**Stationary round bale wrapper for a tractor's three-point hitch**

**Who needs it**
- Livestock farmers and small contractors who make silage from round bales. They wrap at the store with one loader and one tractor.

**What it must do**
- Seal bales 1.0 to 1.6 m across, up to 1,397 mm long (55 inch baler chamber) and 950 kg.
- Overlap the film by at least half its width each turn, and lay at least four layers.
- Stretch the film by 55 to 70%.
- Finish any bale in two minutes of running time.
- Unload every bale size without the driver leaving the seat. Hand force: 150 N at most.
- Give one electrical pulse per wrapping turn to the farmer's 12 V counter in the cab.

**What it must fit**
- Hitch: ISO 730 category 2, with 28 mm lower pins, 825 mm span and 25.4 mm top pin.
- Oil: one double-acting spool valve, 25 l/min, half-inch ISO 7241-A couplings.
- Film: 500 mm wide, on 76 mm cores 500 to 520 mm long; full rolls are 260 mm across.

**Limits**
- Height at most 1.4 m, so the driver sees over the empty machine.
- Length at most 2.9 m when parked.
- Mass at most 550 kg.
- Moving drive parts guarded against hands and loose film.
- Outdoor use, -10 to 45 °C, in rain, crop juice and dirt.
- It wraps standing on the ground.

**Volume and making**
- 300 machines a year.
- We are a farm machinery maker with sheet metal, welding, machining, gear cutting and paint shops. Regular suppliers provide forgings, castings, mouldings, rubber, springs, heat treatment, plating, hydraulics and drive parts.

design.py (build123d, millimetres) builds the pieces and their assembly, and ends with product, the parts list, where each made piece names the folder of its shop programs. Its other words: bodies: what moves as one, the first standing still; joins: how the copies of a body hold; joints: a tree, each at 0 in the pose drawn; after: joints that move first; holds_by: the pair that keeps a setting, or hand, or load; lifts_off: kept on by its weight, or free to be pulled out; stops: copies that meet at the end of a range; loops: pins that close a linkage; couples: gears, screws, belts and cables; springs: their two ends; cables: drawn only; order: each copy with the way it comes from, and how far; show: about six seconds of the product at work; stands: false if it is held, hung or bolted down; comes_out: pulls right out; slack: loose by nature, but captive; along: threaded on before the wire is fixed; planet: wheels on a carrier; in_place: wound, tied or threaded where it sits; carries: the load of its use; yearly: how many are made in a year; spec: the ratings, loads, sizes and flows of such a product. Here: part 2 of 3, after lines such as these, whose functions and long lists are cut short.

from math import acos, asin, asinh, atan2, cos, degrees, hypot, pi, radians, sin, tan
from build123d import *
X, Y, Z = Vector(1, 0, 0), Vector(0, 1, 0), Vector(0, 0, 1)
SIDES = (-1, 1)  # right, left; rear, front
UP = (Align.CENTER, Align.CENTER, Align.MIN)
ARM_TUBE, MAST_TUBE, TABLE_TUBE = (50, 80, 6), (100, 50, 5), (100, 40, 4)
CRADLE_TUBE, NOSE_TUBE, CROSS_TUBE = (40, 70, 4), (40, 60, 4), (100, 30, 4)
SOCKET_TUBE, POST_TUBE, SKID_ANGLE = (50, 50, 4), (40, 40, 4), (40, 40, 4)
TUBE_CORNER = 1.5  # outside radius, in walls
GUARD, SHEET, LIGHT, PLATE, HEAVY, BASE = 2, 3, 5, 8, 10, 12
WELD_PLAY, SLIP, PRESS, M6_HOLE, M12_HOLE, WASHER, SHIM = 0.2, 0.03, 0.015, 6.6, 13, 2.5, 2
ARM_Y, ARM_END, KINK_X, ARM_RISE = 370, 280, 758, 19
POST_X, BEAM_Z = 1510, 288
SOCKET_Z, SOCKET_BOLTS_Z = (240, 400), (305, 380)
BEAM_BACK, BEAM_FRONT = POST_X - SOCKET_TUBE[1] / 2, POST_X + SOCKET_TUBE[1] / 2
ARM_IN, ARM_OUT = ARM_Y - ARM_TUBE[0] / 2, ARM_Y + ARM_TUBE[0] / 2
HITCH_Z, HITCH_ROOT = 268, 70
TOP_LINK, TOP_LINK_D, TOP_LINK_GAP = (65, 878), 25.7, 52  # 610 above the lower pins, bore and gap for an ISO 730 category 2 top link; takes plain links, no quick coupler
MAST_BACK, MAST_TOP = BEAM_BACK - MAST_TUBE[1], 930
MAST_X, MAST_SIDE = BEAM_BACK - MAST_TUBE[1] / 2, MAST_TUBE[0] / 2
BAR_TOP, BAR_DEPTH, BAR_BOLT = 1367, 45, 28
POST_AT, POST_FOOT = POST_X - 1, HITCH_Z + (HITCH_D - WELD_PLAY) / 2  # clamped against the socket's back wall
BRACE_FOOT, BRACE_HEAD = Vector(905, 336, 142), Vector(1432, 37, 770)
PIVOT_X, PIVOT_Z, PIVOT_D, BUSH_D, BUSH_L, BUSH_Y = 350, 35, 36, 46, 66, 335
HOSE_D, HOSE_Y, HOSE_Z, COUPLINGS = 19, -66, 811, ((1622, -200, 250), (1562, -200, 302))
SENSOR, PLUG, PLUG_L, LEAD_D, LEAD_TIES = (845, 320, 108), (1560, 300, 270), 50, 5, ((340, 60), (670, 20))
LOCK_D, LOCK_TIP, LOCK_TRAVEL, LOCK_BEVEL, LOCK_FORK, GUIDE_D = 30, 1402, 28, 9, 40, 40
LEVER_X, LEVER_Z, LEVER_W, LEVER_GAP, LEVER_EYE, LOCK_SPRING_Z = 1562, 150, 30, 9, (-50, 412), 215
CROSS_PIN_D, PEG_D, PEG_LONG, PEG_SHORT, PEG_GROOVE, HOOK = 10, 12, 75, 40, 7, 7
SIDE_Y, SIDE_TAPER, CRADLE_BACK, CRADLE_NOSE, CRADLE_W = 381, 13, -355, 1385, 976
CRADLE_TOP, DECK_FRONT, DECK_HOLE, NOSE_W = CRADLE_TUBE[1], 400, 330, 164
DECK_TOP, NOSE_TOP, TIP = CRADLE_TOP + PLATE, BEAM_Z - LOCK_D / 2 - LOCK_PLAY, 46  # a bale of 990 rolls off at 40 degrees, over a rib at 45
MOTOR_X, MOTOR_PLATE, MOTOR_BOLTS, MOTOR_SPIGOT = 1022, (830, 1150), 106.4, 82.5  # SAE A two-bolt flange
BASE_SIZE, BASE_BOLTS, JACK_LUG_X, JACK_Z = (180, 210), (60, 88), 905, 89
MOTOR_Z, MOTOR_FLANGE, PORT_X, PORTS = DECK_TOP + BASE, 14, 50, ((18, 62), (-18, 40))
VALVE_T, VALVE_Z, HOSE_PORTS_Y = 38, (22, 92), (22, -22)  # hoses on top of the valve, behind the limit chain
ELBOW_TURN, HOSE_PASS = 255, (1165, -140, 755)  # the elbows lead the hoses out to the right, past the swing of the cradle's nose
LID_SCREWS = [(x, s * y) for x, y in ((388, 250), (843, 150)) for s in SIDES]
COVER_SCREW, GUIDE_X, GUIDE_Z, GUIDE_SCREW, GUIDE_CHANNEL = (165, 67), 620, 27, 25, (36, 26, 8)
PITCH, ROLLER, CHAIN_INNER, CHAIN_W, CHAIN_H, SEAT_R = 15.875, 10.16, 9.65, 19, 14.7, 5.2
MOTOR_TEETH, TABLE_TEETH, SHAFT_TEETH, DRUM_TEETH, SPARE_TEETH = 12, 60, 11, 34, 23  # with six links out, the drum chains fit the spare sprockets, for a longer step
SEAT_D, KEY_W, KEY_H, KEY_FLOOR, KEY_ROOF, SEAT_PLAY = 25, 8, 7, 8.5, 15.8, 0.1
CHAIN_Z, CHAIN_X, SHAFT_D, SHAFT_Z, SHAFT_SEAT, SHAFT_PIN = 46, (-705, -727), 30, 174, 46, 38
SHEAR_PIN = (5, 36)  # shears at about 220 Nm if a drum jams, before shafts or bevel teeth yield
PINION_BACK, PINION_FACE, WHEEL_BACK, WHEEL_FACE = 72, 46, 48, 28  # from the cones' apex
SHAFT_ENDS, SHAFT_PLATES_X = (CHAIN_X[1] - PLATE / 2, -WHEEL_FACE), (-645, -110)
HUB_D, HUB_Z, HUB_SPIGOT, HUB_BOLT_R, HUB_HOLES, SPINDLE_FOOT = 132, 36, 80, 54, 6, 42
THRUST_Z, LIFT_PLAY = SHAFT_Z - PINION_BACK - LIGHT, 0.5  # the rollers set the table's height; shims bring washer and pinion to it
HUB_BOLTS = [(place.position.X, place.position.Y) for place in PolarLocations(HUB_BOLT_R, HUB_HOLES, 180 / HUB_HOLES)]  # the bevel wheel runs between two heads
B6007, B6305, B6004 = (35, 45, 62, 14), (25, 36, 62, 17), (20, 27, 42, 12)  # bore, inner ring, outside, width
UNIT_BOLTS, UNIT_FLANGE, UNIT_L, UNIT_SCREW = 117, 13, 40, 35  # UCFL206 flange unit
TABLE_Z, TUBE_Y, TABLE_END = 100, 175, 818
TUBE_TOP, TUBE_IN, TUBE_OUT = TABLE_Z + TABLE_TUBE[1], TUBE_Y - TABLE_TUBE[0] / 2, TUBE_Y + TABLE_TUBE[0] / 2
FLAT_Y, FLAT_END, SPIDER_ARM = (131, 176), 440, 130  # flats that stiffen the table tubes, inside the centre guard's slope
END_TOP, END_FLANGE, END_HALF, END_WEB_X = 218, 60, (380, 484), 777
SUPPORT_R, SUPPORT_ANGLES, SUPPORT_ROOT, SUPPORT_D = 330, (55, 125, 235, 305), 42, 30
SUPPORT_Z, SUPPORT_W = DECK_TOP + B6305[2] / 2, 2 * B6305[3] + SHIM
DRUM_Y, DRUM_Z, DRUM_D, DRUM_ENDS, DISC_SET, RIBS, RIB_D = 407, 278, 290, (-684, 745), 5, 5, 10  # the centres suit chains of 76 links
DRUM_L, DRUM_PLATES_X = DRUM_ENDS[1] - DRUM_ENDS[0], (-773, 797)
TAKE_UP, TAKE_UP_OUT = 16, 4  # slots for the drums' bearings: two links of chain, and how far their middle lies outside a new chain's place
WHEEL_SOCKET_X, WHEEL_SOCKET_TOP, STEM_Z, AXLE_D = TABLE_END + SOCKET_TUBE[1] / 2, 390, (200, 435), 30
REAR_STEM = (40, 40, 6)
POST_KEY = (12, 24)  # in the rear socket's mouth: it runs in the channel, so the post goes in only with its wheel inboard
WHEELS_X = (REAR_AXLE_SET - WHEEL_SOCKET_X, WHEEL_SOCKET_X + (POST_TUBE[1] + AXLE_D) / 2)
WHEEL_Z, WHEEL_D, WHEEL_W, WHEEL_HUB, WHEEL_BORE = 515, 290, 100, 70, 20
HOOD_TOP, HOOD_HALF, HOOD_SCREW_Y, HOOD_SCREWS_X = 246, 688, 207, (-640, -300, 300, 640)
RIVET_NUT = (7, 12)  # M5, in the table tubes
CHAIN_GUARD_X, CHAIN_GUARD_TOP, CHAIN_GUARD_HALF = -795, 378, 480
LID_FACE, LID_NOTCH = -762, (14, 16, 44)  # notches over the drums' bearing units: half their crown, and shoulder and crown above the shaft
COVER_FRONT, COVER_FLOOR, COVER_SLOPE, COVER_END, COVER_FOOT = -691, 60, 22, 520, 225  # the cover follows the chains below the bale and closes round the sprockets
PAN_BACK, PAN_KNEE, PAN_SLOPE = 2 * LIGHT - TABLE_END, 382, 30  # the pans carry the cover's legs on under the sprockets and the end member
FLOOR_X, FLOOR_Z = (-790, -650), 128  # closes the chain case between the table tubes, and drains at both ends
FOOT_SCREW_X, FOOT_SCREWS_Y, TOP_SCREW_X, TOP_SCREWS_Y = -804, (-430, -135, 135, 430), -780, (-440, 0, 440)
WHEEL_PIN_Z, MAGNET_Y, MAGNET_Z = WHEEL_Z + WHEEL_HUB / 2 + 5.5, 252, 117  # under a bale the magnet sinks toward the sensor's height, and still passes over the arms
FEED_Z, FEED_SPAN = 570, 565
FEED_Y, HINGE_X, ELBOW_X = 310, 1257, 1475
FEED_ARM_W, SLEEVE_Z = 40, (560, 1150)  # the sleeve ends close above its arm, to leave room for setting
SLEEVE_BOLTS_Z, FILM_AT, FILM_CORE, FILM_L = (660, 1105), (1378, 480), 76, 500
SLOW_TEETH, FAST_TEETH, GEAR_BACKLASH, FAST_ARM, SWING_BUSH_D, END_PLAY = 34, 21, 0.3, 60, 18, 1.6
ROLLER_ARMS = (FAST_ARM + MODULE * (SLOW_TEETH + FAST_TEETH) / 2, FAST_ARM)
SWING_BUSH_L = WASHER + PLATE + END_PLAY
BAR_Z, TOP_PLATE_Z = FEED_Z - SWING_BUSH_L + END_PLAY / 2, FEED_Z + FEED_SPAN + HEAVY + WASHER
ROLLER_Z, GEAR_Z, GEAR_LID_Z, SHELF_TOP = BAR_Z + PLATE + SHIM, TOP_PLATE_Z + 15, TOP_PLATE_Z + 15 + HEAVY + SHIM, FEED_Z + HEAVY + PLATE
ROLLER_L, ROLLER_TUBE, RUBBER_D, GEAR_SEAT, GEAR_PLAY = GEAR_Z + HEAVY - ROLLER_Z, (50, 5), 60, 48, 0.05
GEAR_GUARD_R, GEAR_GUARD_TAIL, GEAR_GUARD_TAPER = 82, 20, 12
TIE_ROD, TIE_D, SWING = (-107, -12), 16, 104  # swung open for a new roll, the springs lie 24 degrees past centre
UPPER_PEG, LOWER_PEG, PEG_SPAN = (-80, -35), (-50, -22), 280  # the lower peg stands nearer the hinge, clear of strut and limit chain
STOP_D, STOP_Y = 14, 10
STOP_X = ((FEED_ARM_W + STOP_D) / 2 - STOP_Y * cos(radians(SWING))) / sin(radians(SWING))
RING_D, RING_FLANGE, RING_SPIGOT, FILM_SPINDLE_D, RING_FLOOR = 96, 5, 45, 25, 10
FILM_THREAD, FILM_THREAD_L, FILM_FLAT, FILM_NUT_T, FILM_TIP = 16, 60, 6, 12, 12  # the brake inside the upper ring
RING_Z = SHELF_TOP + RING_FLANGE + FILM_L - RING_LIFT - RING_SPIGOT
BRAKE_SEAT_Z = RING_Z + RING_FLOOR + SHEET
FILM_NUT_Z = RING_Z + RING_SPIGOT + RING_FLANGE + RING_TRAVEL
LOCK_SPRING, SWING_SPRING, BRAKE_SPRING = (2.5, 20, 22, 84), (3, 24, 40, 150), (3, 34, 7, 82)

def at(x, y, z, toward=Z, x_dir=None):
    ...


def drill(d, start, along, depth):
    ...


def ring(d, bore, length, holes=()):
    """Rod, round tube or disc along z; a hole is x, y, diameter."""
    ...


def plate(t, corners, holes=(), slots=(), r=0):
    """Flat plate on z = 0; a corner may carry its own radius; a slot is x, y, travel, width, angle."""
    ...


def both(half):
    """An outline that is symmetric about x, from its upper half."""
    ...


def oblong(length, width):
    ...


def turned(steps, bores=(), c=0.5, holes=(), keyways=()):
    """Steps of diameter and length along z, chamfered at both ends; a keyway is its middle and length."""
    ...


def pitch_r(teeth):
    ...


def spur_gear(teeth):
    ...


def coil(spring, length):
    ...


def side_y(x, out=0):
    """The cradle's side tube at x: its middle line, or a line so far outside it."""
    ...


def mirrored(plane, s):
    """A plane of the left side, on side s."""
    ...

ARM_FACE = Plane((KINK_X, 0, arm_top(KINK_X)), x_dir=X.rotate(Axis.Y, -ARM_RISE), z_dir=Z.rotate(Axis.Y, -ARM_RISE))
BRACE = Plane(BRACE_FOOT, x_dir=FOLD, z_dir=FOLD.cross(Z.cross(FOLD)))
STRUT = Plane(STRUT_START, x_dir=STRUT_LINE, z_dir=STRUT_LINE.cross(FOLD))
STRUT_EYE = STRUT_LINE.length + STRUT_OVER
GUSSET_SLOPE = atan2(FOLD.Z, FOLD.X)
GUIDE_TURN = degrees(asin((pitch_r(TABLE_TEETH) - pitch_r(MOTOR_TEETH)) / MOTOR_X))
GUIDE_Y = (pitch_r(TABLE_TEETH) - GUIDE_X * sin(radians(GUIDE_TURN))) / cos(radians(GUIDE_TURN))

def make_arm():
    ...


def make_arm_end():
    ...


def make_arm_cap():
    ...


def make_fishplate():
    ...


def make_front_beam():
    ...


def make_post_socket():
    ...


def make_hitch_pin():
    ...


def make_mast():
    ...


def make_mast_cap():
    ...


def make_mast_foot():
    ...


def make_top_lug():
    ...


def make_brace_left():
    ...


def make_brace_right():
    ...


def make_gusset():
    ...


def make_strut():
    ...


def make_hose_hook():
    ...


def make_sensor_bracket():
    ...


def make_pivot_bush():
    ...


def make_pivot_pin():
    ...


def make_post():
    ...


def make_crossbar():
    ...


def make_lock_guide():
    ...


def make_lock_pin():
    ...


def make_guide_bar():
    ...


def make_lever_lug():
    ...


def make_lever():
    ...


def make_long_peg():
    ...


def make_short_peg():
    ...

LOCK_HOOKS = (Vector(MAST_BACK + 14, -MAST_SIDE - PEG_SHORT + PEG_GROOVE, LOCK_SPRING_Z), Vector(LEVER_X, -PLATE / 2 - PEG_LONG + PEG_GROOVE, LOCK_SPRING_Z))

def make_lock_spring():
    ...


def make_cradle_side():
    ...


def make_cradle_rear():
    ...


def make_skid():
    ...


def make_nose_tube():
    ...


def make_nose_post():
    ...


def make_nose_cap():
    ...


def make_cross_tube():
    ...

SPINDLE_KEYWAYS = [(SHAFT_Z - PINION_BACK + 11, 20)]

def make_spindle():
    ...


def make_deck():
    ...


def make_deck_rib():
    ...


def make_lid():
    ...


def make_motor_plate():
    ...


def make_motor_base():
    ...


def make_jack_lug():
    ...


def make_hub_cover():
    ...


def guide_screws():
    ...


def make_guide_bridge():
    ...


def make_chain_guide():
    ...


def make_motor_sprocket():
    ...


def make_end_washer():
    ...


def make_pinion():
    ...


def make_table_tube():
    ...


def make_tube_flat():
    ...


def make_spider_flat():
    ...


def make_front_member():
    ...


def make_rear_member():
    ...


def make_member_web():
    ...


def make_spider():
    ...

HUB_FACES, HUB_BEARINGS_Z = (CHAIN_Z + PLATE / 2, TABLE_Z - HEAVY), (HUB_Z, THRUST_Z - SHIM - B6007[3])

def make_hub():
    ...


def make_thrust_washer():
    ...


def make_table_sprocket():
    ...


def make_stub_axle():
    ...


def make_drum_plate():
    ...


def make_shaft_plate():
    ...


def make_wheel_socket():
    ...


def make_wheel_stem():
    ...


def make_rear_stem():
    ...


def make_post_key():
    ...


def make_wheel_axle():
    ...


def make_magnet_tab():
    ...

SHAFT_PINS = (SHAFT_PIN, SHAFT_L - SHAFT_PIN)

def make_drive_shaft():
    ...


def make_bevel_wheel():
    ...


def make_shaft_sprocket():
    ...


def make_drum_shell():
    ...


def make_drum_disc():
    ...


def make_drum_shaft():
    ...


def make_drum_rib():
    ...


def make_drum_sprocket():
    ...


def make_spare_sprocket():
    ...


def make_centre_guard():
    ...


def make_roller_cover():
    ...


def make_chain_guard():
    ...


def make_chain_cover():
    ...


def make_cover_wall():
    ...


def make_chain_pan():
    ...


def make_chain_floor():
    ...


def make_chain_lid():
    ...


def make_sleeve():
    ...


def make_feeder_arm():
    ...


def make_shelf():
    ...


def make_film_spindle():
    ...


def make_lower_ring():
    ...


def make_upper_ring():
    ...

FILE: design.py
def make_brake_washer():
    with BuildPart() as part:  # keyed to the spindle, so that the roll can't wind the nut up
        with BuildSketch():
            Circle(18)
            with BuildSketch(mode=Mode.SUBTRACT):
                Circle(FILM_THREAD / 2 + 0.2)
                split(bisect_by=Plane.YZ.offset(FILM_FLAT + 0.2), keep=Keep.BOTTOM)
        extrude(amount=SHEET)
    return part.part


def make_brake_spring():
    return coil(BRAKE_SPRING, FILM_NUT_Z - BRAKE_SEAT_Z)


def make_film_nut():
    return plate(FILM_NUT_T, oblong(90, 36), [(0, 0, FILM_THREAD)], r=14)


def make_stop_pin():
    return ring(STOP_D, 0, FEED_Z - BAR_Z)


def make_swing_bush():
    return turned([(28, WASHER), (SWING_BUSH_D, SWING_BUSH_L - WASHER)], [(12.5, SWING_BUSH_L)])

def make_swing_bar():
    w, tail = FEED_ARM_W / 2, STOP_Y - STOP_D / 2
    lobe = [(LOWER_PEG[0] + x, y, 6) for x, y in ((-34, -w), (-12, LOWER_PEG[1] - PEG_D), (12, LOWER_PEG[1] - PEG_D), (34, -w))]
    corners = [(-ROLLER_ARMS[0] - w, -w, 18), *lobe, (40, -w, 10), (40, tail, 2), (18, tail, 2), (8, w, 10), (-ROLLER_ARMS[0] - w, w, 18)]
    return plate(PLATE, corners, [(0, 0, SWING_BUSH_D + 0.3)] + [(-x, 0, 12.3) for x in ROLLER_ARMS])


def guard_edge(r):
    """The gear guard's outline at radius r round the slow roller: tail, tangent point, nose."""
    taper, centre = radians(GEAR_GUARD_TAPER), -ROLLER_ARMS[0]
    touch = Vector(centre + r * sin(taper), r * cos(taper))
    tail = Vector(GEAR_GUARD_TAIL, touch.Y - (GEAR_GUARD_TAIL - touch.X) * tan(taper))
    with BuildLine() as edge:
        Line(tail, touch)
        ThreePointArc(touch, (centre - r, 0), (touch.X, -touch.Y))
        Line((touch.X, -touch.Y), (tail.X, -tail.Y))
    return edge.wire()


def guard_plate(t, r, holes):
    edge = guard_edge(r)
    with BuildPart() as part:
        with BuildSketch():
            make_face(edge.close().edges())
            for x, d in holes:
                with Locations((-x, 0)):
                    Circle(d / 2, mode=Mode.SUBTRACT)
        extrude(amount=t, dir=Z)
    return part.part


def make_swing_plate():
    return guard_plate(PLATE, GEAR_GUARD_R - GUARD - 0.4, [(0, SWING_BUSH_D + 0.3)] + [(x, RUBBER_D + 4) for x in ROLLER_ARMS])


def make_gear_lid():
    return guard_plate(SHEET, GEAR_GUARD_R, [(x, 12.3) for x in ROLLER_ARMS])


def make_gear_skirt():
    edge = guard_edge(GEAR_GUARD_R - GUARD / 2)
    with BuildPart() as part:
        with BuildSketch():
            trace(edge.edges(), line_width=GUARD)
        extrude(amount=GEAR_LID_Z - TOP_PLATE_Z, dir=Z)
    return part.part


def make_gear_end():
    taper, h = radians(GEAR_GUARD_TAPER), GEAR_LID_Z - TOP_PLATE_Z - PLATE - 1
    half = (GEAR_GUARD_R - GUARD) / cos(taper) - (GEAR_GUARD_TAIL + ROLLER_ARMS[0]) * tan(taper) - WELD_PLAY
    return plate(GUARD, [(-half, -h), (half, -h), (half, 0), (-half, 0)])  # closes the skirt behind the hinge bolt, just above the swing plate


def make_tie_rod():
    return ring(TIE_D, 0, TOP_PLATE_Z - BAR_Z - PLATE)


def make_roller_tube():
    (d, wall), (_, _, seat, width) = ROLLER_TUBE, B6004
    bore = (seat - PRESS, width + 0.3)
    return turned([(d, ROLLER_L - HEAVY), (GEAR_SEAT - GEAR_PLAY, HEAVY)], [bore, (d - 2 * wall, ROLLER_L - 2 * bore[1]), bore])


def make_roller_rubber():
    return ring(RUBBER_D, ROLLER_TUBE[0] + 0.1, TOP_PLATE_Z - ROLLER_Z)


AXLE_THREADS = (PLATE + 18, SHEET + 18)
AXLE_L = ROLLER_L + 2 * SHIM + sum(AXLE_THREADS)


def make_roller_axle():
    d, width = B6004[0] - SLIP, B6004[3]
    return turned([(12, AXLE_THREADS[0]), (d, SHIM + width), (24, ROLLER_L - 2 * width), (d, SHIM + width), (12, AXLE_THREADS[1])], c=1.2)


def make_slow_gear():
    return spur_gear(SLOW_TEETH)


def make_fast_gear():
    return spur_gear(FAST_TEETH)


def swing_hooks(place, fixed_z, swung_z):
    """A spring's hooks: the fixed one, in line with the arm and one span from the swinging one."""
    x, y = place
    run = (PEG_SPAN ** 2 - y ** 2 - (fixed_z - swung_z) ** 2) ** 0.5
    return Vector(HINGE_X + x + run, FEED_Y, fixed_z), Vector(HINGE_X + x, FEED_Y + y, swung_z)


# Spring pegs: fixed and swinging, upper and lower
SWING_HOOKS = [swing_hooks(UPPER_PEG, TOP_PLATE_Z - WASHER + PEG_LONG - PEG_GROOVE, GEAR_LID_Z + SHEET + PEG_SHORT - PEG_GROOVE),
               swing_hooks(LOWER_PEG, FEED_Z - PEG_SHORT + PEG_GROOVE, BAR_Z - PEG_SHORT + PEG_GROOVE)]
PEGS_FIXED, PEGS_SWUNG = [[(hook.X, hook.Y) for hook in hooks] for hooks in zip(*SWING_HOOKS)]


def make_swing_spring():
    return coil(SWING_SPRING, PEG_SPAN - 2 * HOOK)


# ---- Bought parts ----

HEXAGONS = {6: (10, 4, 5.2), 8: (13, 5.3, 6.8), 12: (18, 7.5, 10.8), 20: (30, 12.5, 18)}  # across flats, head, nut
LOW_NUT = 8.4  # hexagon of a DIN 985 M12, 12 high over its collar
FLANGE_HEADS = {5: (8, 5.4, 11.8), 6: (10, 6.6, 14.2), 8: (13, 8.1, 18)}  # across flats, head, flange


def hexagon(flats, height, z=0):
    with BuildSketch(Plane.XY.offset(z)) as sketch:
        RegularPolygon(flats / 2, 6, major_radius=False)
    extrude(sketch.sketch, amount=height)


def boss(d, start, along, length):
    with Locations(at(*start, along)):
        Cylinder(d / 2, length, align=UP)


def bolt(d, length):
    with BuildPart() as part:
        hexagon(*HEXAGONS[d][:2])
        boss(d, (0, 0, 0), -Z, length)
    return part.part


def nut(d, height=None, lock=False):
    flats, _, full = HEXAGONS[d]
    with BuildPart() as part:
        hexagon(flats, height or full)
        if lock:
            boss(0.9 * flats, (0, 0, height or full), Z, 0.3 * d)
        drill(d, (0, 0, 0), Z, 2 * d)
    return part.part


def screw(d, length, head=(0, 0), sunk=0):
    with BuildPart() as part:
        boss(d, (0, 0, 0), -Z, length)
        if sunk:
            Cone(sunk / 2, d / 2, (sunk - d) / 2, rotation=(180, 0, 0), align=UP)
        if head[0]:
            boss(head[0], (0, 0, 0), Z, head[1])
    return part.part


def flange_screw(d, length):
    flats, head, flange = FLANGE_HEADS[d]
    with BuildPart() as part:
        add(screw(d, length, (flange, 1.1)))
        hexagon(flats, head)
    return part.part


def bearing_rings(size):
    bore, inner, outside, width = size
    return ring(inner, bore, width), ring(outside, inner + 0.5, width)


def key(length):
    with BuildPart() as part:
        with BuildSketch(Plane.YZ.offset(KEY_FLOOR)):
            SlotOverall(length, KEY_W, 90)
        extrude(amount=KEY_H)
    return part.part


def oval_flange(centres, ear, waist, hole, t):
    with BuildSketch() as sketch:
        Polygon((-centres / 2 - 4, -ear + 1), (0, -waist - 2), (centres / 2 + 4, -ear + 1), (centres / 2 + 4, ear - 1), (0, waist + 2), (-centres / 2 - 4, ear - 1), align=None)
        with Locations((-centres / 2, 0), (centres / 2, 0)):
            Circle(ear)
            Circle(hole / 2, mode=Mode.SUBTRACT)
    extrude(sketch.sketch, amount=t)


def make_unit_housing():
    with BuildPart() as part:
        oval_flange(UNIT_BOLTS, 15.5, 39, 16, UNIT_FLANGE)
        boss(80, (0, 0, 0), Z, 31)
        drill(42.5, (0, 0, 0), Z, 31)
    return part.part


def make_unit_insert():
    with BuildPart() as part:
        boss(42, (0, 0, 2), Z, UNIT_L - 2)
        drill(SHAFT_D, (0, 0, 0), Z, UNIT_L)
        drill(6, (0, 0, UNIT_SCREW), Y, 25)
    return part.part

def chain(small, large, distance, phase=0):
    """Roller chain round two sprockets on the x axis; its side plates are drawn as two bands."""
    r0, r1 = pitch_r(small), pitch_r(large)
    lean = degrees(asin((r1 - r0) / distance))

    def on(r, angle, x=0):
        return Vector(x + r * cos(radians(angle)), r * sin(radians(angle)))

    def loop(grow):
        with BuildSketch() as face:
            with BuildLine():
                a = ThreePointArc(*[on(r0 + grow, angle) for angle in (90 + lean, 180, 270 - lean)])
                b = ThreePointArc(*[on(r1 + grow, angle, distance) for angle in (-90 - lean, 0, 90 + lean)])
                Line(a @ 1, b @ 0)
                Line(b @ 1, a @ 0)
            make_face()
        return face.sketch

    near = [on(r0, a) for a in sorted((phase + 360 * k / small) % 360 for k in range(small)) if abs(a - 180) < 90 - lean]
    far = [on(r1, a, distance) for a in (360 * k / large for k in range(-large, large)) if abs(a) < 90 + lean]
    rollers = near + far
    for a, b in ((near[-1], far[0]), (far[-1], near[0])):
        links = round((b - a).length / PITCH)
        rollers += [a + (b - a) * k / links for k in range(1, links)]
    with BuildPart() as part:
        extrude(loop(CHAIN_H / 2), amount=CHAIN_W / 2, both=True)
        extrude(loop(-CHAIN_H / 2), amount=CHAIN_W / 2, both=True, mode=Mode.SUBTRACT)
        Box(4 * distance, 2 * distance, CHAIN_INNER, mode=Mode.SUBTRACT)
        with Locations(*rollers):
            Cylinder(ROLLER / 2, CHAIN_INNER)
    return part.part


LINK_WIRE, LINK_PITCH, LINK_W = 8, 52, 32  # DIN 763
LINKS, LINK_CURVE, LINK_DROP = 13, 82, 18
CHAIN_EYE = STRUT.from_local_coords((STRUT_EYE, 0, -LINK_WIRE / 2))

def make_limit_chain():
    """Link chain: at each end a link that swivels on the strut's bolt and one over the brace, the rest hanging; its origin lies between the bolts."""
    with BuildPart() as link:
        with BuildSketch():
            SlotOverall(LINK_PITCH + 2 * LINK_WIRE, LINK_W)
            SlotOverall(LINK_PITCH, LINK_W - 2 * LINK_WIRE, mode=Mode.SUBTRACT)
        extrude(amount=LINK_WIRE / 2, both=True)
    ahead, half = (X - STRUT.z_dir * STRUT.z_dir.X).normalized(), LINKS * LINK_PITCH / 2
    end = Plane(Y * CHAIN_EYE.Y + ahead * (LINK_PITCH - LINK_W / 2) / 2, x_dir=ahead, z_dir=STRUT.z_dir)
    hook = end.from_local_coords((LINK_PITCH / 2 + LINK_WIRE / 2, 0, LINK_WIRE / 2))
    bottom = hook.Z - LINK_DROP - hypot(LINK_CURVE, half)
    curve = [Vector(hook.X, LINK_CURVE * asinh(s / LINK_CURVE), bottom + hypot(LINK_CURVE, s)) for s in (k * LINK_PITCH - half for k in range(LINKS + 1))]
    joints = [Vector(hook.X, -hook.Y, hook.Z), *curve, hook]
    with BuildPart() as part:
        with Locations(*[mirrored(end, s) for s in SIDES]):
            add(link.part)
        for k, (a, b) in enumerate(zip(joints, joints[1:])):
            with Locations(at(*(a + b) / 2, X.cross(b - a) if k % 2 == 0 else X, b - a)):
                add(link.part)
    return part.part


def make_motor():
    with BuildPart() as part:
        oval_flange(MOTOR_BOLTS, 14, 44, 13.5, MOTOR_FLANGE)
        boss(MOTOR_SPIGOT, (0, 0, 0), -Z, 6)
        boss(74, (0, 0, 0), Z, 85)
        with Locations((0, -PORT_X / 2, MOTOR_FLANGE)):
            Box(70, PORT_X, 70, align=UP)
        boss(95, (0, 0, 84), Z, 46)
        with BuildSketch(Plane.XY.offset(130)):
            with PolarLocations(35, 7):
                RegularPolygon(7.5, 6)
            RegularPolygon(10, 6)
        extrude(amount=7)
        drill(28.6, (0, 0, -6), Z, 40)
        for y, z in PORTS:
            drill(21, (y, -PORT_X, z), Y, 16)
    return part.part


def make_motor_shaft():
    return turned([(SEAT_D, 37), (28.5, 44)], holes=[(8, (0, 0, 0), Z, 22)], keyways=[(18.5, 32)])


def make_valve():
    with BuildPart() as part:
        with Locations((VALVE_T / 2, 0, VALVE_Z[0])):
            Box(VALVE_T, 80, VALVE_Z[1] - VALVE_Z[0], align=UP)
        for s, (y, z), port in zip(SIDES, PORTS, HOSE_PORTS_Y):
            boss(24, (VALVE_T / 2, 40 * s, z), Y * s, 14)
            boss(17, (VALVE_T / 2, 54 * s, z), Y * s, 22)
            drill(21.2, (0, y, z), X, VALVE_T)
            drill(21, (VALVE_T / 2, port, VALVE_Z[1]), -Z, 15)
            drill(10, (VALVE_T / 2, port, VALVE_Z[1]), -Z, VALVE_Z[1] - z)
    return part.part


SEAL, VALVE_BOLT_L, FERRULE_L = 1.5, VALVE_T + 15, 55
ELBOW = at(0, 0, 28, X + Z)


def make_valve_bolt():
    with BuildPart() as part:
        hexagon(27, 10)
        with Locations(Rot(180, 0, 0)):
            add(turned([(21, 12), (17, 18), (21, VALVE_BOLT_L - 30)]))
        drill(10, (0, 0, -VALVE_BOLT_L), Z, VALVE_BOLT_L - 12)
        drill(8, (-11, 0, -SEAL - VALVE_T / 2), X, 22)
    return part.part


def make_hose_end():
    with BuildPart() as part:
        hexagon(27, 14)
        boss(21, (0, 0, 0), -Z, 14)
        with BuildLine() as neck:
            FilletPolyline((0, 0, -14), ELBOW.position, (ELBOW * Pos(0, 0, FERRULE_L)).position, radius=20)
        with Locations(ELBOW * Pos(0, 0, 15)):
            Cylinder(12, FERRULE_L - 15, align=UP)
        for d, mode in ((16, Mode.ADD), (10, Mode.SUBTRACT)):
            with BuildSketch(Plane.XY.offset(-14)):
                Circle(d / 2)
            sweep(path=neck.wire(), mode=mode)
    return part.part


COUPLING_L = 140


def make_coupling():
    with BuildPart() as part:
        with BuildSketch(Plane.XZ):
            Polygon((5, 0), (22, 0), (22, 48), (25, 48), (25, 54), (14, 80), (14, 92), (12, 92), (12, COUPLING_L), (5, COUPLING_L), align=None)
        revolve(axis=Axis.Z)
    return part.part


def make_tyre():
    with BuildPart() as part:
        with BuildSketch(Plane.XZ) as section:
            Polygon((59, -WHEEL_W / 2), (WHEEL_D / 2, -WHEEL_W / 2), (WHEEL_D / 2, WHEEL_W / 2), (59, WHEEL_W / 2), align=None)
            fillet(section.vertices().group_by(Axis.X)[-1], 42)
        revolve(axis=Axis.Z)
    return part.part


def make_rim():
    with BuildPart() as part:
        h, w = WHEEL_HUB / 2, WHEEL_W / 2 - 2
        with BuildSketch(Plane.XZ):
            Polygon(*both([(WHEEL_BORE / 2, h), (20, h), (20, h - 2), (57, h - 2), (57, w), (59, w)]), align=None)
        revolve(axis=Axis.Z)
    return part.part


def make_cable_tie():
    w, h, r, t = ARM_TUBE[0] + LEAD_D + 2, ARM_TUBE[1], TUBE_CORNER * ARM_TUBE[2], 1.2
    with BuildPart() as part:  # round the arm and the sensor's lead
        with BuildSketch(Plane.YZ), Locations(((ARM_TUBE[0] - w) / 2, -h / 2)):
            RectangleRounded(w + 2 * t, h + 2 * t, r + t)
            RectangleRounded(w, h, r, mode=Mode.SUBTRACT)
        extrude(amount=2 * t, both=True)
    return part.part


def split_pin(d, length, shaft):
    """Split pin through a shaft of that diameter, with its legs spread."""
    with BuildPart() as part:
        boss(d, (0, -shaft / 2 - 1, 0), Y, shaft + 3)
        for s in SIDES:
            boss(d / 2, (s * d / 5, -shaft / 2 - 0.5, 0), (s, -1, 0), length - shaft - 1)
        with Locations((0, shaft / 2 + d - 0.4, 0)):
            Cylinder(d, 0.8 * d)
            Cylinder(d / 2 - 0.2, 0.8 * d, mode=Mode.SUBTRACT)
    return part.part


# ---- Places ----

def upright(x, y, z):
    return Pos(x, y, z) * Rot(0, -90, 0)


def across(x, y, z):
    return Pos(x, y, z) * Rot(0, 0, 90)


def side_plate(x, y, z, t):
    """A plate in the x-z plane, centred on y."""
    return at(x, y + t / 2, z, -Y, X)


def end_plate(x, y, z):
    """A plate in the y-z plane, from x forward."""
    return at(x, y, z, X, Y)


def hooked(a, b):
    way = (b - a).normalized()
    return at(*(a + way * HOOK), way)


def turn(s):
    return Rot(0, 0, 0 if s < 0 else 180)


UNITS = [at(x, s * DRUM_Y, DRUM_Z, X * -e, Y * -e) for e, x in zip(SIDES, DRUM_PLATES_X) for s in SIDES] + [at(x, 0, SHAFT_Z, -X, -Y) for x in SHAFT_PLATES_X]
UNIT_HOLES = [unit * Pos(s * UNIT_BOLTS / 2, 0, 0) for unit in UNITS for s in SIDES]
SUPPORTS = [Rot(0, 0, a) * at(SUPPORT_R, 0, SUPPORT_Z, X, Z) for a in SUPPORT_ANGLES]
SUPPORT_BEARINGS = [place * Pos(0, 0, z) for z in (0, B6305[3] + SHIM) for place in SUPPORTS]
CLAMPS = [(s * ARM_Y, z) for z in SOCKET_BOLTS_Z for s in SIDES] + [(ARM_Y, z) for z in SLEEVE_BOLTS_Z]
ROLLERS_X = [HINGE_X - arm for arm in ROLLER_ARMS]
PORT_PLACES = [at(MOTOR_X + PORT_X + VALVE_T, y, MOTOR_Z + z, X, Z) for y, z in PORTS]
HOSE_PLACES = [Pos(MOTOR_X + PORT_X + VALVE_T / 2, y, MOTOR_Z + VALVE_Z[1]) * Rot(0, 0, ELBOW_TURN) for y in HOSE_PORTS_Y]
SHAFT_PLACE, BEVEL_PLACE = at(SHAFT_ENDS[0], 0, SHAFT_Z, X, -Z), at(0, 0, SHAFT_Z, X, -Z)

if __name__ == "__main__":
    arm, arm_end, arm_cap, fishplate, socket = make_arm(), make_arm_end(), make_arm_cap(), make_fishplate(), make_post_socket()
    hitch_pin, top_lug, strut, bush, pivot_pin, post = make_hitch_pin(), make_top_lug(), make_strut(), make_pivot_bush(), make_pivot_pin(), make_post()
    guide_bar, lever_lug, long_peg, short_peg = make_guide_bar(), make_lever_lug(), make_long_peg(), make_short_peg()
    side, hub_cover, chain_guide, table_tube, stub_axle = make_cradle_side(), make_hub_cover(), make_chain_guide(), make_table_tube(), make_stub_axle()
    drum_plate, shaft_plate, wheel_socket, axle = make_drum_plate(), make_shaft_plate(), make_wheel_socket(), make_wheel_axle()
    shell, disc, drum_shaft, rib, drum_sprocket, spare = make_drum_shell(), make_drum_disc(), make_drum_shaft(), make_drum_rib(), make_drum_sprocket(), make_spare_sprocket()
    roller_cover, feeder_arm, roller_tube, rubber, roller_axle = make_roller_cover(), make_feeder_arm(), make_roller_tube(), make_roller_rubber(), make_roller_axle()
    swing_spring, housing, insert, tyre, rim = make_swing_spring(), make_unit_housing(), make_unit_insert(), make_tyre(), make_rim()
    valve_bolt, hose_end, coupling, swing_bush, shim = make_valve_bolt(), make_hose_end(), make_coupling(), make_swing_bush(), ring(26, 20, SHIM)
    drum_chain = chain(SHAFT_TEETH, DRUM_TEETH, hypot(DRUM_Y, DRUM_Z - SHAFT_Z), -90 - degrees(atan2(DRUM_Z - SHAFT_Z, DRUM_Y)))
    hub_rings, support_rings, roller_rings = bearing_rings(B6007), bearing_rings(B6305), bearing_rings(B6004)
    m12x25, m12x40, m12x45, m12x60, m12x70, m6x12, set_screw = bolt(12, 25), bolt(12, 40), bolt(12, 45), bolt(12, 60), bolt(12, 70), flange_screw(6, 12), screw(6, 6)
    lock_nut, low_nut, weld_nut, thin_nut, washer, washer20, washer36 = nut(12, lock=True), nut(12, LOW_NUT, lock=True), nut(12, 10), nut(12, 6), ring(24, 13, WASHER), ring(37, 21, 3), ring(66, 37, 5)
    nut20, pin6, pin4, shear_pin, copper = nut(20, lock=True), split_pin(6.3, 56, PIVOT_D), split_pin(4, 32, WHEEL_BORE), ring(SHEAR_PIN[0] + 2 * PRESS, 3, SHEAR_PIN[1]), ring(27, 21.2, SEAL)
    guide_screw, nut6, top_screw, support_shim = screw(6, 25, sunk=13.44), nut(6, lock=True), screw(4.8, 13, (9.1, 4)), ring(35, 25, SHIM)
    member_web, chain_pan, cable_tie, m5x16, rivet_nut = make_member_web(), make_chain_pan(), make_cable_tie(), flange_screw(5, 16), ring(RIVET_NUT[0], 5, RIVET_NUT[1])
    tube_flat, spider_flat = make_tube_flat(), make_spider_flat()
    hub_bearings = [Pos(0, 0, z) for z in HUB_BEARINGS_Z]
    roller_bearings = [Pos(x, FEED_Y, ROLLER_Z + z) for z in (0, ROLLER_L - B6004[3]) for x in ROLLERS_X]
    eyes = [mirrored(STRUT, s) * Pos(STRUT_EYE, 0, 0) for s in SIDES]
    base_holes = [(MOTOR_X + a * BASE_BOLTS[0], b * BASE_BOLTS[1]) for a in SIDES for b in SIDES]
    axle_ends = [at(x, FEED_Y, z, way) for z, way in ((BAR_Z, -Z), (GEAR_LID_Z + SHEET, Z)) for x in ROLLERS_X]
    hinges = [at(HINGE_X, FEED_Y, FEED_Z, -Z), Pos(HINGE_X, FEED_Y, TOP_PLATE_Z - WASHER)]
    bar_half, pin_end, lug_y = POST_TUBE[1] / 2 + SHEET + 0.25, BUSH_Y - 1 - BUSH_L, (LEVER_GAP + PLATE) / 2

    assembly = Compound(children=[
        across(POST_X, -ARM_IN, BEAM_Z) * make_front_beam(),  # Front beam-1
        *[upright(POST_X, s * ARM_Y, SOCKET_Z[0]) * socket for s in SIDES],  # Post socket
        *[at(POST_X, s * (ARM_OUT - HITCH_ROOT), HITCH_Z, Y * s, X) * hitch_pin for s in SIDES],  # Hitch pin
        *[Pos(KINK_X, s * ARM_Y, ARM_TUBE[1] / 2) * Rot(0, -ARM_RISE, 0) * arm for s in SIDES],  # Arm
        *[Pos(ARM_END, s * ARM_Y, ARM_TUBE[1] / 2) * arm_end for s in SIDES],  # Arm end
        *[end_plate(ARM_END - LIGHT, s * ARM_Y, ARM_TUBE[1] / 2) * arm_cap for s in SIDES],  # Arm cap
        *[side_plate(KINK_X, s * y, 0, LIGHT) * fishplate for y in (ARM_OUT + LIGHT / 2, ARM_IN - LIGHT / 2) for s in SIDES],  # Fishplate
        *[at(PIVOT_X, s * y, PIVOT_Z, Y * s) * bush for y in (BUSH_Y, pin_end) for s in SIDES],  # Pivot bush
        upright(MAST_X, 0, HEAVY) * make_mast(),  # Mast-1
        Pos(MAST_X, 0, MAST_TOP) * make_mast_cap(),  # Mast cap-1
        Pos(MAST_X, 0, 0) * make_mast_foot(),  # Mast foot-1
        *[side_plate(BEAM_BACK, s * (TOP_LINK_GAP + HEAVY) / 2, TOP_LINK[1], HEAVY) * top_lug for s in SIDES],  # Top lug
        mirrored(BRACE, -1) * make_brace_right(),  # Brace right-1
        mirrored(BRACE, 1) * make_brace_left(),  # Brace left-1
        Pos(MAST_BACK, 0, BRACE_HEAD.Z - 16) * Rot(0, -degrees(GUSSET_SLOPE), 0) * make_gusset(),  # Gusset-1
        *[place * strut for place in (mirrored(STRUT, -1) * Pos(0, 0, PLATE) * Rot(180, 0, 0), mirrored(STRUT, 1))],  # Strut
        end_plate(MAST_X, -MAST_SIDE, HOSE_Z) * make_hose_hook(),  # Hose hook-1
        end_plate(*SENSOR) * make_sensor_bracket(),  # Sensor bracket-1
        at(SENSOR[0] + 20, *SENSOR[1:], X) * screw(12, 45),  # Sensor-1
        Pos(*PLUG) * turned([(14, 15), (20, 20), (10, PLUG_L - 35)]),  # Plug-1
        *[at(SENSOR[0] + x, *SENSOR[1:], X) * thin_nut for x in (-6, LIGHT)],  # Sensor nut
        *[ARM_FACE.location * Pos(x, ARM_Y, 0) * cable_tie for x, _ in LEAD_TIES],  # Cable tie
        *[at(BEAM_FRONT, y, z, X, Y) * weld_nut for y, z in CLAMPS],  # Weld nut
        *[at(BEAM_FRONT + 10, y, z, X, Y) * thin_nut for y, z in CLAMPS],  # Clamp nut
        *[at(POST_AT - POST_TUBE[1] / 2 + POST_TUBE[2] + 60, y, z, X, Y) * m12x60 for y, z in CLAMPS[:4]],  # Post bolt
        *[at(POST_AT + POST_TUBE[1] / 2 + 25, y, z, X, Y) * m12x25 for y, z in CLAMPS[4:]],  # Clamp bolt
        *[upright(POST_AT, s * ARM_Y, POST_FOOT) * post for s in SIDES],  # Post
        Pos(POST_AT, 0, BAR_TOP) * make_crossbar(),  # Crossbar-1
        *[at(POST_AT - bar_half, s * ARM_Y, BAR_TOP - BAR_BOLT, -X) * m12x70 for s in SIDES],  # Crossbar bolt
        *[at(POST_AT + bar_half, s * ARM_Y, BAR_TOP - BAR_BOLT, X) * lock_nut for s in SIDES],  # Crossbar nut
        *[at(PIVOT_X, s * (BUSH_Y + BUSH_L + 12), PIVOT_Z, Y * -s, Z) * pivot_pin for s in SIDES],  # Pivot pin
        *[at(PIVOT_X, s * (pin_end - 0.5), PIVOT_Z, Y * -s) * washer36 for s in SIDES],  # Pivot washer
        *[at(PIVOT_X, s * (pin_end - 9), PIVOT_Z, -Y, Z) * pin6 for s in SIDES],  # Split pin
        Pos(CHAIN_EYE.X, 0, CHAIN_EYE.Z) * make_limit_chain(),  # Limit chain-1
        *[eye * at(0, 0, -LINK_WIRE, -Z) * washer for eye in eyes],  # Chain washer
        *[eye * at(0, 0, -LINK_WIRE - WASHER, -Z) * bolt(12, 35) for eye in eyes],  # Chain bolt
        *[eye * Pos(0, 0, PLATE) * lock_nut for eye in eyes],  # Chain nut

        at(MAST_BACK - 3, 0, BEAM_Z, X) * make_lock_guide(),  # Lock guide-1
        *[side_plate(BEAM_FRONT, s * (GUIDE_D + PLATE + 2) / 2, BEAM_Z, PLATE) * guide_bar for s in SIDES],  # Guide bar
        *[side_plate(BEAM_BACK, s * lug_y, LEVER_Z, PLATE) * lever_lug for s in SIDES],  # Lever lug
        at(LOCK_TIP, 0, BEAM_Z, X, Z) * make_lock_pin(),  # Lock pin-1
        at(LEVER_X, -30, BEAM_Z, Y) * ring(CROSS_PIN_D + 2 * PRESS, 6, 60),  # Cross pin-1
        side_plate(LEVER_X, 0, LEVER_Z, PLATE) * make_lever(),  # Lever-1

        hooked(*LOCK_HOOKS) * make_lock_spring(),  # Lock spring-1
        *[place * long_peg for place in (at(LEVER_X, -PLATE / 2, LOCK_SPRING_Z, -Y), Pos(*PEGS_FIXED[0], TOP_PLATE_Z - WASHER))],  # Long peg
        *[place * short_peg for place in (at(LOCK_HOOKS[0].X, -MAST_SIDE, LOCK_SPRING_Z, -Y), at(*PEGS_FIXED[1], FEED_Z, -Z), Pos(*PEGS_SWUNG[0], GEAR_LID_Z + SHEET), at(*PEGS_SWUNG[1], BAR_Z, -Z))],  # Short peg
        at(LEVER_X, -lug_y - PLATE / 2, LEVER_Z, -Y) * bolt(12, 50),  # Lever bolt-1
        at(LEVER_X, lug_y + PLATE / 2, LEVER_Z, Y) * lock_nut,  # Lever nut-1

        across(CRADLE_BACK - CRADLE_TUBE[0] / 2, -CRADLE_W / 2, PIVOT_Z) * make_cradle_rear(),  # Cradle rear-1

        *[Pos(CRADLE_BACK, s * side_y(CRADLE_BACK), PIVOT_Z) * Rot(90 - 90 * s, 0, 0) * Rot(0, 0, -SIDE_TAPER) * side for s in SIDES],  # Cradle side
        across(CRADLE_BACK - CRADLE_TUBE[0] - (SKID_ANGLE[0] + SKID_ANGLE[2]) * cos(pi / 4), 10 - CRADLE_W / 2, PIVOT_Z) * Rot(135, 0, 0) * make_skid(),  # Skid-1
        across(CRADLE_NOSE + NOSE_TUBE[0] / 2, -NOSE_W / 2, CRADLE_TOP - NOSE_TUBE[1] / 2) * make_nose_tube(),  # Nose tube-1
        upright(CRADLE_NOSE + NOSE_TUBE[0] / 2, 0, CRADLE_TOP) * make_nose_post(),  # Nose post-1
        Pos(CRADLE_NOSE + NOSE_TUBE[0] / 2, 0, NOSE_TOP - PLATE) * make_nose_cap(),  # Nose cap-1
        across(0, -side_y(0, -CRADLE_TUBE[0] / 2), CROSS_TUBE[1] / 2) * make_cross_tube(),  # Cross tube-1
        Pos(0, 0, 0) * make_spindle(),  # Spindle-1
        Pos(0, 0, CRADLE_TOP) * make_deck(),  # Deck-1
        end_plate(DECK_FRONT - LIGHT, 0, 0) * make_deck_rib(),  # Deck rib-1
        Pos(MOTOR_X, 0, CRADLE_TOP) * make_motor_plate(),  # Motor plate-1
        end_plate(JACK_LUG_X, 0, DECK_TOP) * make_jack_lug(),  # Jack lug-1
        Pos(GUIDE_X, 0, GUIDE_Z - PLATE) * make_guide_bridge(),  # Guide bridge-1
        *[Pos(GUIDE_X, s * GUIDE_Y, GUIDE_Z) * Rot(0, 0, -s * GUIDE_TURN) * chain_guide for s in SIDES],  # Chain guide
        *[Pos(p.X, p.Y, GUIDE_Z + GUIDE_CHANNEL[2] - 0.28) * guide_screw for p in guide_screws()],  # Guide screw
        *[at(p.X, p.Y, GUIDE_Z - PLATE, -Z) * nut6 for p in guide_screws()],  # Guide nut
        Pos(DECK_FRONT, 0, DECK_TOP) * make_lid(),  # Lid-1
        *[Pos(x, y, DECK_TOP + GUARD) * m6x12 for x, y in LID_SCREWS],  # Lid screw
        *[Pos(0, 0, DECK_TOP) * turn(-s) * hub_cover for s in SIDES],  # Hub cover
        *[Pos(a * COVER_SCREW[0], b * COVER_SCREW[1], DECK_TOP + GUARD) * m6x12 for a in SIDES for b in SIDES],  # Cover screw
        Pos(MOTOR_X, 0, DECK_TOP) * make_motor_base(),  # Motor base-1
        *[at(x, y, CRADLE_TOP, -Z) * m12x40 for x, y in base_holes],  # Base bolt
        *[Pos(x, y, MOTOR_Z) * washer for x, y in base_holes],  # Base washer
        *[Pos(x, y, MOTOR_Z + WASHER) * lock_nut for x, y in base_holes],  # Base nut
        at(MOTOR_X - BASE_SIZE[0] / 2 - 45, 0, JACK_Z, -X, Y) * m12x45,  # Jack screw-1
        at(JACK_LUG_X, 0, JACK_Z, -X, Y) * thin_nut,  # Jack nut-1
        across(MOTOR_X, 0, MOTOR_Z) * make_motor(),  # Motor-1
        Pos(MOTOR_X, 0, CHAIN_Z - 3) * make_motor_shaft(),  # Motor shaft-1
        *[at(MOTOR_X, s * MOTOR_BOLTS / 2, DECK_TOP, -Z, X) * m12x45 for s in SIDES],  # Motor bolt
        *[Pos(MOTOR_X, s * MOTOR_BOLTS / 2, MOTOR_Z + MOTOR_FLANGE) * lock_nut for s in SIDES],  # Motor nut
        Pos(MOTOR_X, 0, CHAIN_Z - PLATE / 2) * make_motor_sprocket(),  # Motor sprocket-1
        Pos(MOTOR_X, 0, CHAIN_Z - PLATE / 2 - LIGHT) * make_end_washer(),  # End washer-1
        at(MOTOR_X, 0, CHAIN_Z - PLATE / 2 - LIGHT, -Z) * flange_screw(8, 25),  # End bolt-1
        Pos(MOTOR_X + PORT_X, 0, MOTOR_Z) * make_valve(),  # Relief valve-1
        *[place * copper for place in PORT_PLACES + HOSE_PLACES],  # Copper washer
        *[place * Pos(0, 0, SEAL) * valve_bolt for place in PORT_PLACES],  # Valve bolt
        *[place * Pos(0, 0, SEAL) * hose_end for place in HOSE_PLACES],  # Hose end
        *[Pos(*place) * coupling for place in COUPLINGS],  # Quick coupling
        at(MOTOR_X, 0, CHAIN_Z, Z, -X) * chain(MOTOR_TEETH, TABLE_TEETH, MOTOR_X),  # Table chain-1
        Pos(0, 0, SHAFT_Z) * make_pinion(),  # Pinion-1
        Pos(0, 0, SPINDLE_KEYWAYS[0][0]) * key(20),  # Pinion key-1
        Pos(0, 0, SHAFT_Z - PINION_FACE) * washer20,  # Pinion washer-1
        Pos(0, 0, SHAFT_Z - PINION_FACE + 3) * nut20,  # Pinion nut-1
        Pos(MOTOR_X, 0, CHAIN_Z + 15.5) * key(32),  # Motor key-1

        Pos(0, 0, TABLE_Z - HEAVY) * make_spider(),  # Spider-1
        Pos(0, 0, HUB_Z) * make_hub(),  # Hub-1
        Pos(0, 0, CHAIN_Z - PLATE / 2) * make_table_sprocket(),  # Table sprocket-1
        *[at(x, y, z, way) * m12x25 for z, way in ((CHAIN_Z - PLATE / 2, -Z), (TABLE_Z, Z)) for x, y in HUB_BOLTS],  # Hub bolt
        Pos(0, 0, THRUST_Z - SHIM) * support_shim,  # Hub shim-1
        Pos(0, 0, THRUST_Z) * make_thrust_washer(),  # Thrust washer-1
        *[place * hub_rings[0] for place in hub_bearings],  # Hub bearing inner
        *[place * hub_rings[1] for place in hub_bearings],  # Hub bearing outer
        *[turn(-s) * Pos(-TABLE_END, TUBE_Y, TABLE_Z + TABLE_TUBE[1] / 2) * table_tube for s in SIDES],  # Table tube
        *[Pos(0, s * sum(FLAT_Y) / 2, TUBE_TOP) * tube_flat for s in SIDES],  # Tube flat
        *[turn(-s * k) * Pos(0, 0, z) * Rot(roll, 0, 0) * spider_flat for k, z, roll in ((1, TABLE_Z - LIGHT, 0), (-1, TABLE_Z, 180)) for s in SIDES],  # Spider flat
        Pos(-TABLE_END, 0, TUBE_TOP) * make_rear_member(),  # Rear member-1
        turn(1) * Pos(-TABLE_END, 0, TUBE_TOP) * make_front_member(),  # Front member-1
        *[turn(-e) * end_plate(END_WEB_X, 0, TUBE_TOP + LIGHT) * member_web for e in SIDES],  # Member web
        *[place * Pos(0, 0, -SUPPORT_ROOT) * stub_axle for place in SUPPORTS],  # Stub axle
        *[place * support_rings[0] for place in SUPPORT_BEARINGS],  # Support bearing inner
        *[place * support_rings[1] for place in SUPPORT_BEARINGS],  # Support bearing outer
        *[place * Pos(0, 0, B6305[3]) * support_shim for place in SUPPORTS],  # Support shim
        *[place * Pos(0, 0, SUPPORT_W) * nut20 for place in SUPPORTS],  # Support nut
        *[Pos(0, s * TAKE_UP_OUT, 0) * place * Pos(0, 0, -PLATE) * drum_plate for place, s in zip(UNITS, 2 * SIDES)],  # Drum plate
        *[place * Pos(0, 0, -PLATE) * shaft_plate for place in UNITS[4:]],  # Shaft plate
        *[place * housing for place in UNITS],  # Bearing housing
        *[place * insert for place in UNITS],  # Bearing insert
        *[place * at(0, SHAFT_D / 2 + 6, UNIT_SCREW, Y) * set_screw for place in UNITS],  # Insert screw
        *[place * at(0, 0, -PLATE, -Z) * washer for place in UNIT_HOLES[:8]],  # Slot washer
        *[place * at(0, 0, -PLATE - WASHER, -Z) * m12x40 for place in UNIT_HOLES[:8]],  # Drum bolt
        *[place * at(0, 0, -PLATE, -Z) * m12x40 for place in UNIT_HOLES[8:]],  # Bearing bolt
        *[place * Pos(0, 0, UNIT_FLANGE) * washer for place in UNIT_HOLES],  # Bearing washer
        *[place * Pos(0, 0, UNIT_FLANGE + WASHER) * low_nut for place in UNIT_HOLES],  # Bearing nut
        SHAFT_PLACE * make_drive_shaft(),  # Drive shaft-1
        BEVEL_PLACE * make_bevel_wheel(),  # Bevel wheel-1
        SHAFT_PLACE * make_shaft_sprocket(),  # Shaft sprocket-1
        *[SHAFT_PLACE * at(0, -SHEAR_PIN[1] / 2, z, Y) * shear_pin for z in SHAFT_PINS],  # Shear pin
        *[at(DRUM_ENDS[0], s * DRUM_Y, DRUM_Z, X, -Z) * shell for s in SIDES],  # Drum shell
        *[at(x, s * DRUM_Y, DRUM_Z, X, Z) * disc for x in (DRUM_ENDS[0] + DISC_SET, DRUM_ENDS[1] - DISC_SET - HEAVY) for s in SIDES],  # Drum disc
        *[at(DRUM_PLATES_X[0] + 2, s * DRUM_Y, DRUM_Z, X) * drum_shaft for s in SIDES],  # Drum shaft
        *[at(DRUM_ENDS[0], s * DRUM_Y, DRUM_Z, X, Z) * place * rib for place in PolarLocations((DRUM_D + RIB_D) / 2, RIBS) for s in SIDES],  # Drum rib
        *[at(x - PLATE / 2, s * DRUM_Y, DRUM_Z, X, (0, s * DRUM_Y, DRUM_Z - SHAFT_Z)) * drum_sprocket for s, x in zip(SIDES, CHAIN_X)],  # Drum sprocket
        *[end_plate(x - PLATE / 2, s * DRUM_Y, DRUM_Z) * spare for s, x in zip(SIDES, CHAIN_X[::-1])],  # Spare sprocket
        *[at(x, 0, SHAFT_Z, X * s, (0, s * DRUM_Y, DRUM_Z - SHAFT_Z)) * drum_chain for s, x in zip(SIDES, CHAIN_X)],  # Drum chain
        across(0, 0, TUBE_TOP) * make_centre_guard(),  # Centre guard-1
        *[turn(-s) * Pos(0, HOOD_SCREW_Y, TUBE_TOP + GUARD) * roller_cover for s in SIDES],  # Roller cover
        *[Pos(x, s * HOOD_SCREW_Y, TUBE_TOP + GUARD * (2 if x in HOOD_SCREWS_X[1:3] else 1)) * m5x16 for x in HOOD_SCREWS_X for s in SIDES],  # Guard screw
        *[at(x, s * HOOD_SCREW_Y, TUBE_TOP, -Z) * rivet_nut for x in HOOD_SCREWS_X for s in SIDES],  # Rivet nut
        Pos(CHAIN_GUARD_X, 0, END_TOP) * make_chain_guard(),  # Chain guard-1
        *[Pos(FOOT_SCREW_X, y, END_TOP + GUARD) * flange_screw(5, 10) for y in FOOT_SCREWS_Y],  # Foot screw
        Pos(CHAIN_GUARD_X, 0, CHAIN_GUARD_TOP) * make_chain_lid(),  # Chain lid-1
        across((LID_FACE + COVER_FRONT) / 2, 0, 0) * make_chain_cover(),  # Chain cover-1
        end_plate(COVER_FRONT, 0, 0) * make_cover_wall(),  # Cover wall-1
        *[across((PAN_BACK + COVER_FRONT + GUARD) / 2, 0, 0) * turn(-s) * chain_pan for s in SIDES],  # Chain pan
        Pos(0, 0, FLOOR_Z) * make_chain_floor(),  # Chain floor-1
        *[Pos(TOP_SCREW_X, y, CHAIN_GUARD_TOP + GUARD) * top_screw for y in TOP_SCREWS_Y],  # Top screw
        end_plate(-TABLE_END, MAGNET_Y, MAGNET_Z) * make_magnet_tab(),  # Magnet tab-1
        at(-TABLE_END, MAGNET_Y, MAGNET_Z, -X) * ring(22, M6_HOLE, 6),  # Magnet-1
        at(-TABLE_END - 6, MAGNET_Y, MAGNET_Z, -X) * bolt(6, 20),  # Magnet screw-1
        at(LIGHT - TABLE_END, MAGNET_Y, MAGNET_Z, X) * nut6,  # Magnet nut-1
        *[upright(e * WHEEL_SOCKET_X, 0, TUBE_TOP) * wheel_socket for e in SIDES],  # Wheel socket
        Pos(-TABLE_END - SOCKET_TUBE[2] - POST_KEY[0] / 2, 0, WHEEL_SOCKET_TOP - HEAVY) * make_post_key(),  # Post key-1
        at(-WHEEL_SOCKET_X - REAR_STEM[1] / 2, 0, STEM_Z[0], X, Z) * make_rear_stem(),  # Rear stem-1
        upright(WHEEL_SOCKET_X, 0, STEM_Z[0]) * make_wheel_stem(),  # Wheel stem-1
        *[Pos(x, 0, WHEEL_SOCKET_TOP) * axle for x in WHEELS_X],  # Wheel axle
        *[Pos(x, 0, WHEEL_Z) * tyre for x in WHEELS_X],  # Tyre
        *[Pos(x, 0, WHEEL_Z) * rim for x in WHEELS_X],  # Rim
        *[Pos(x, 0, WHEEL_Z + WHEEL_HUB / 2 + 0.5) * washer20 for x in WHEELS_X],  # Wheel washer
        *[Pos(x, 0, WHEEL_PIN_Z) * pin4 for x in WHEELS_X],  # Wheel pin

        upright(POST_X, ARM_Y, SLEEVE_Z[0]) * make_sleeve(),  # Sleeve-1
        *[Pos(HINGE_X, FEED_Y, z) * feeder_arm for z in (FEED_Z, FEED_Z + FEED_SPAN)],  # Feeder arm
        Pos(*FILM_AT, SHELF_TOP - PLATE) * make_shelf(),  # Shelf-1
        Pos(*FILM_AT, SHELF_TOP - PLATE) * make_film_spindle(),  # Film spindle-1

        Pos(*FILM_AT, SHELF_TOP) * make_lower_ring(),  # Lower ring-1
        Pos(*FILM_AT, RING_Z) * make_upper_ring(),  # Upper ring-1
        Pos(*FILM_AT, RING_Z + RING_FLOOR) * make_brake_washer(),  # Brake washer-1
        Pos(*FILM_AT, BRAKE_SEAT_Z) * make_brake_spring(),  # Brake spring-1
        Pos(*FILM_AT, FILM_NUT_Z) * make_film_nut(),  # Film nut-1
        Pos(HINGE_X + STOP_X, FEED_Y + STOP_Y, BAR_Z) * make_stop_pin(),  # Stop pin-1
        *[place * swing_bush for place in hinges],  # Swing bush
        *[place * Pos(0, 0, SWING_BUSH_L) * washer for place in hinges],  # Hinge washer
        *[place * Pos(0, 0, SWING_BUSH_L + WASHER) * m12x45 for place in hinges],  # Hinge bolt
        *[place * at(0, 0, -HEAVY, -Z) * lock_nut for place in hinges],  # Hinge nut
        Pos(HINGE_X, FEED_Y, BAR_Z) * make_swing_bar(),  # Swing bar-1
        Pos(HINGE_X + TIE_ROD[0], FEED_Y + TIE_ROD[1], BAR_Z + PLATE) * make_tie_rod(),  # Tie rod-1

        Pos(HINGE_X, FEED_Y, TOP_PLATE_Z) * make_swing_plate(),  # Swing plate-1
        Pos(HINGE_X, FEED_Y, TOP_PLATE_Z) * make_gear_skirt(),  # Gear skirt-1
        end_plate(HINGE_X + GEAR_GUARD_TAIL - GUARD, FEED_Y, GEAR_LID_Z) * make_gear_end(),  # Gear end-1
        Pos(HINGE_X, FEED_Y, GEAR_LID_Z) * make_gear_lid(),  # Gear lid-1
        *[Pos(x, FEED_Y, ROLLER_Z) * roller_tube for x in ROLLERS_X],  # Roller tube
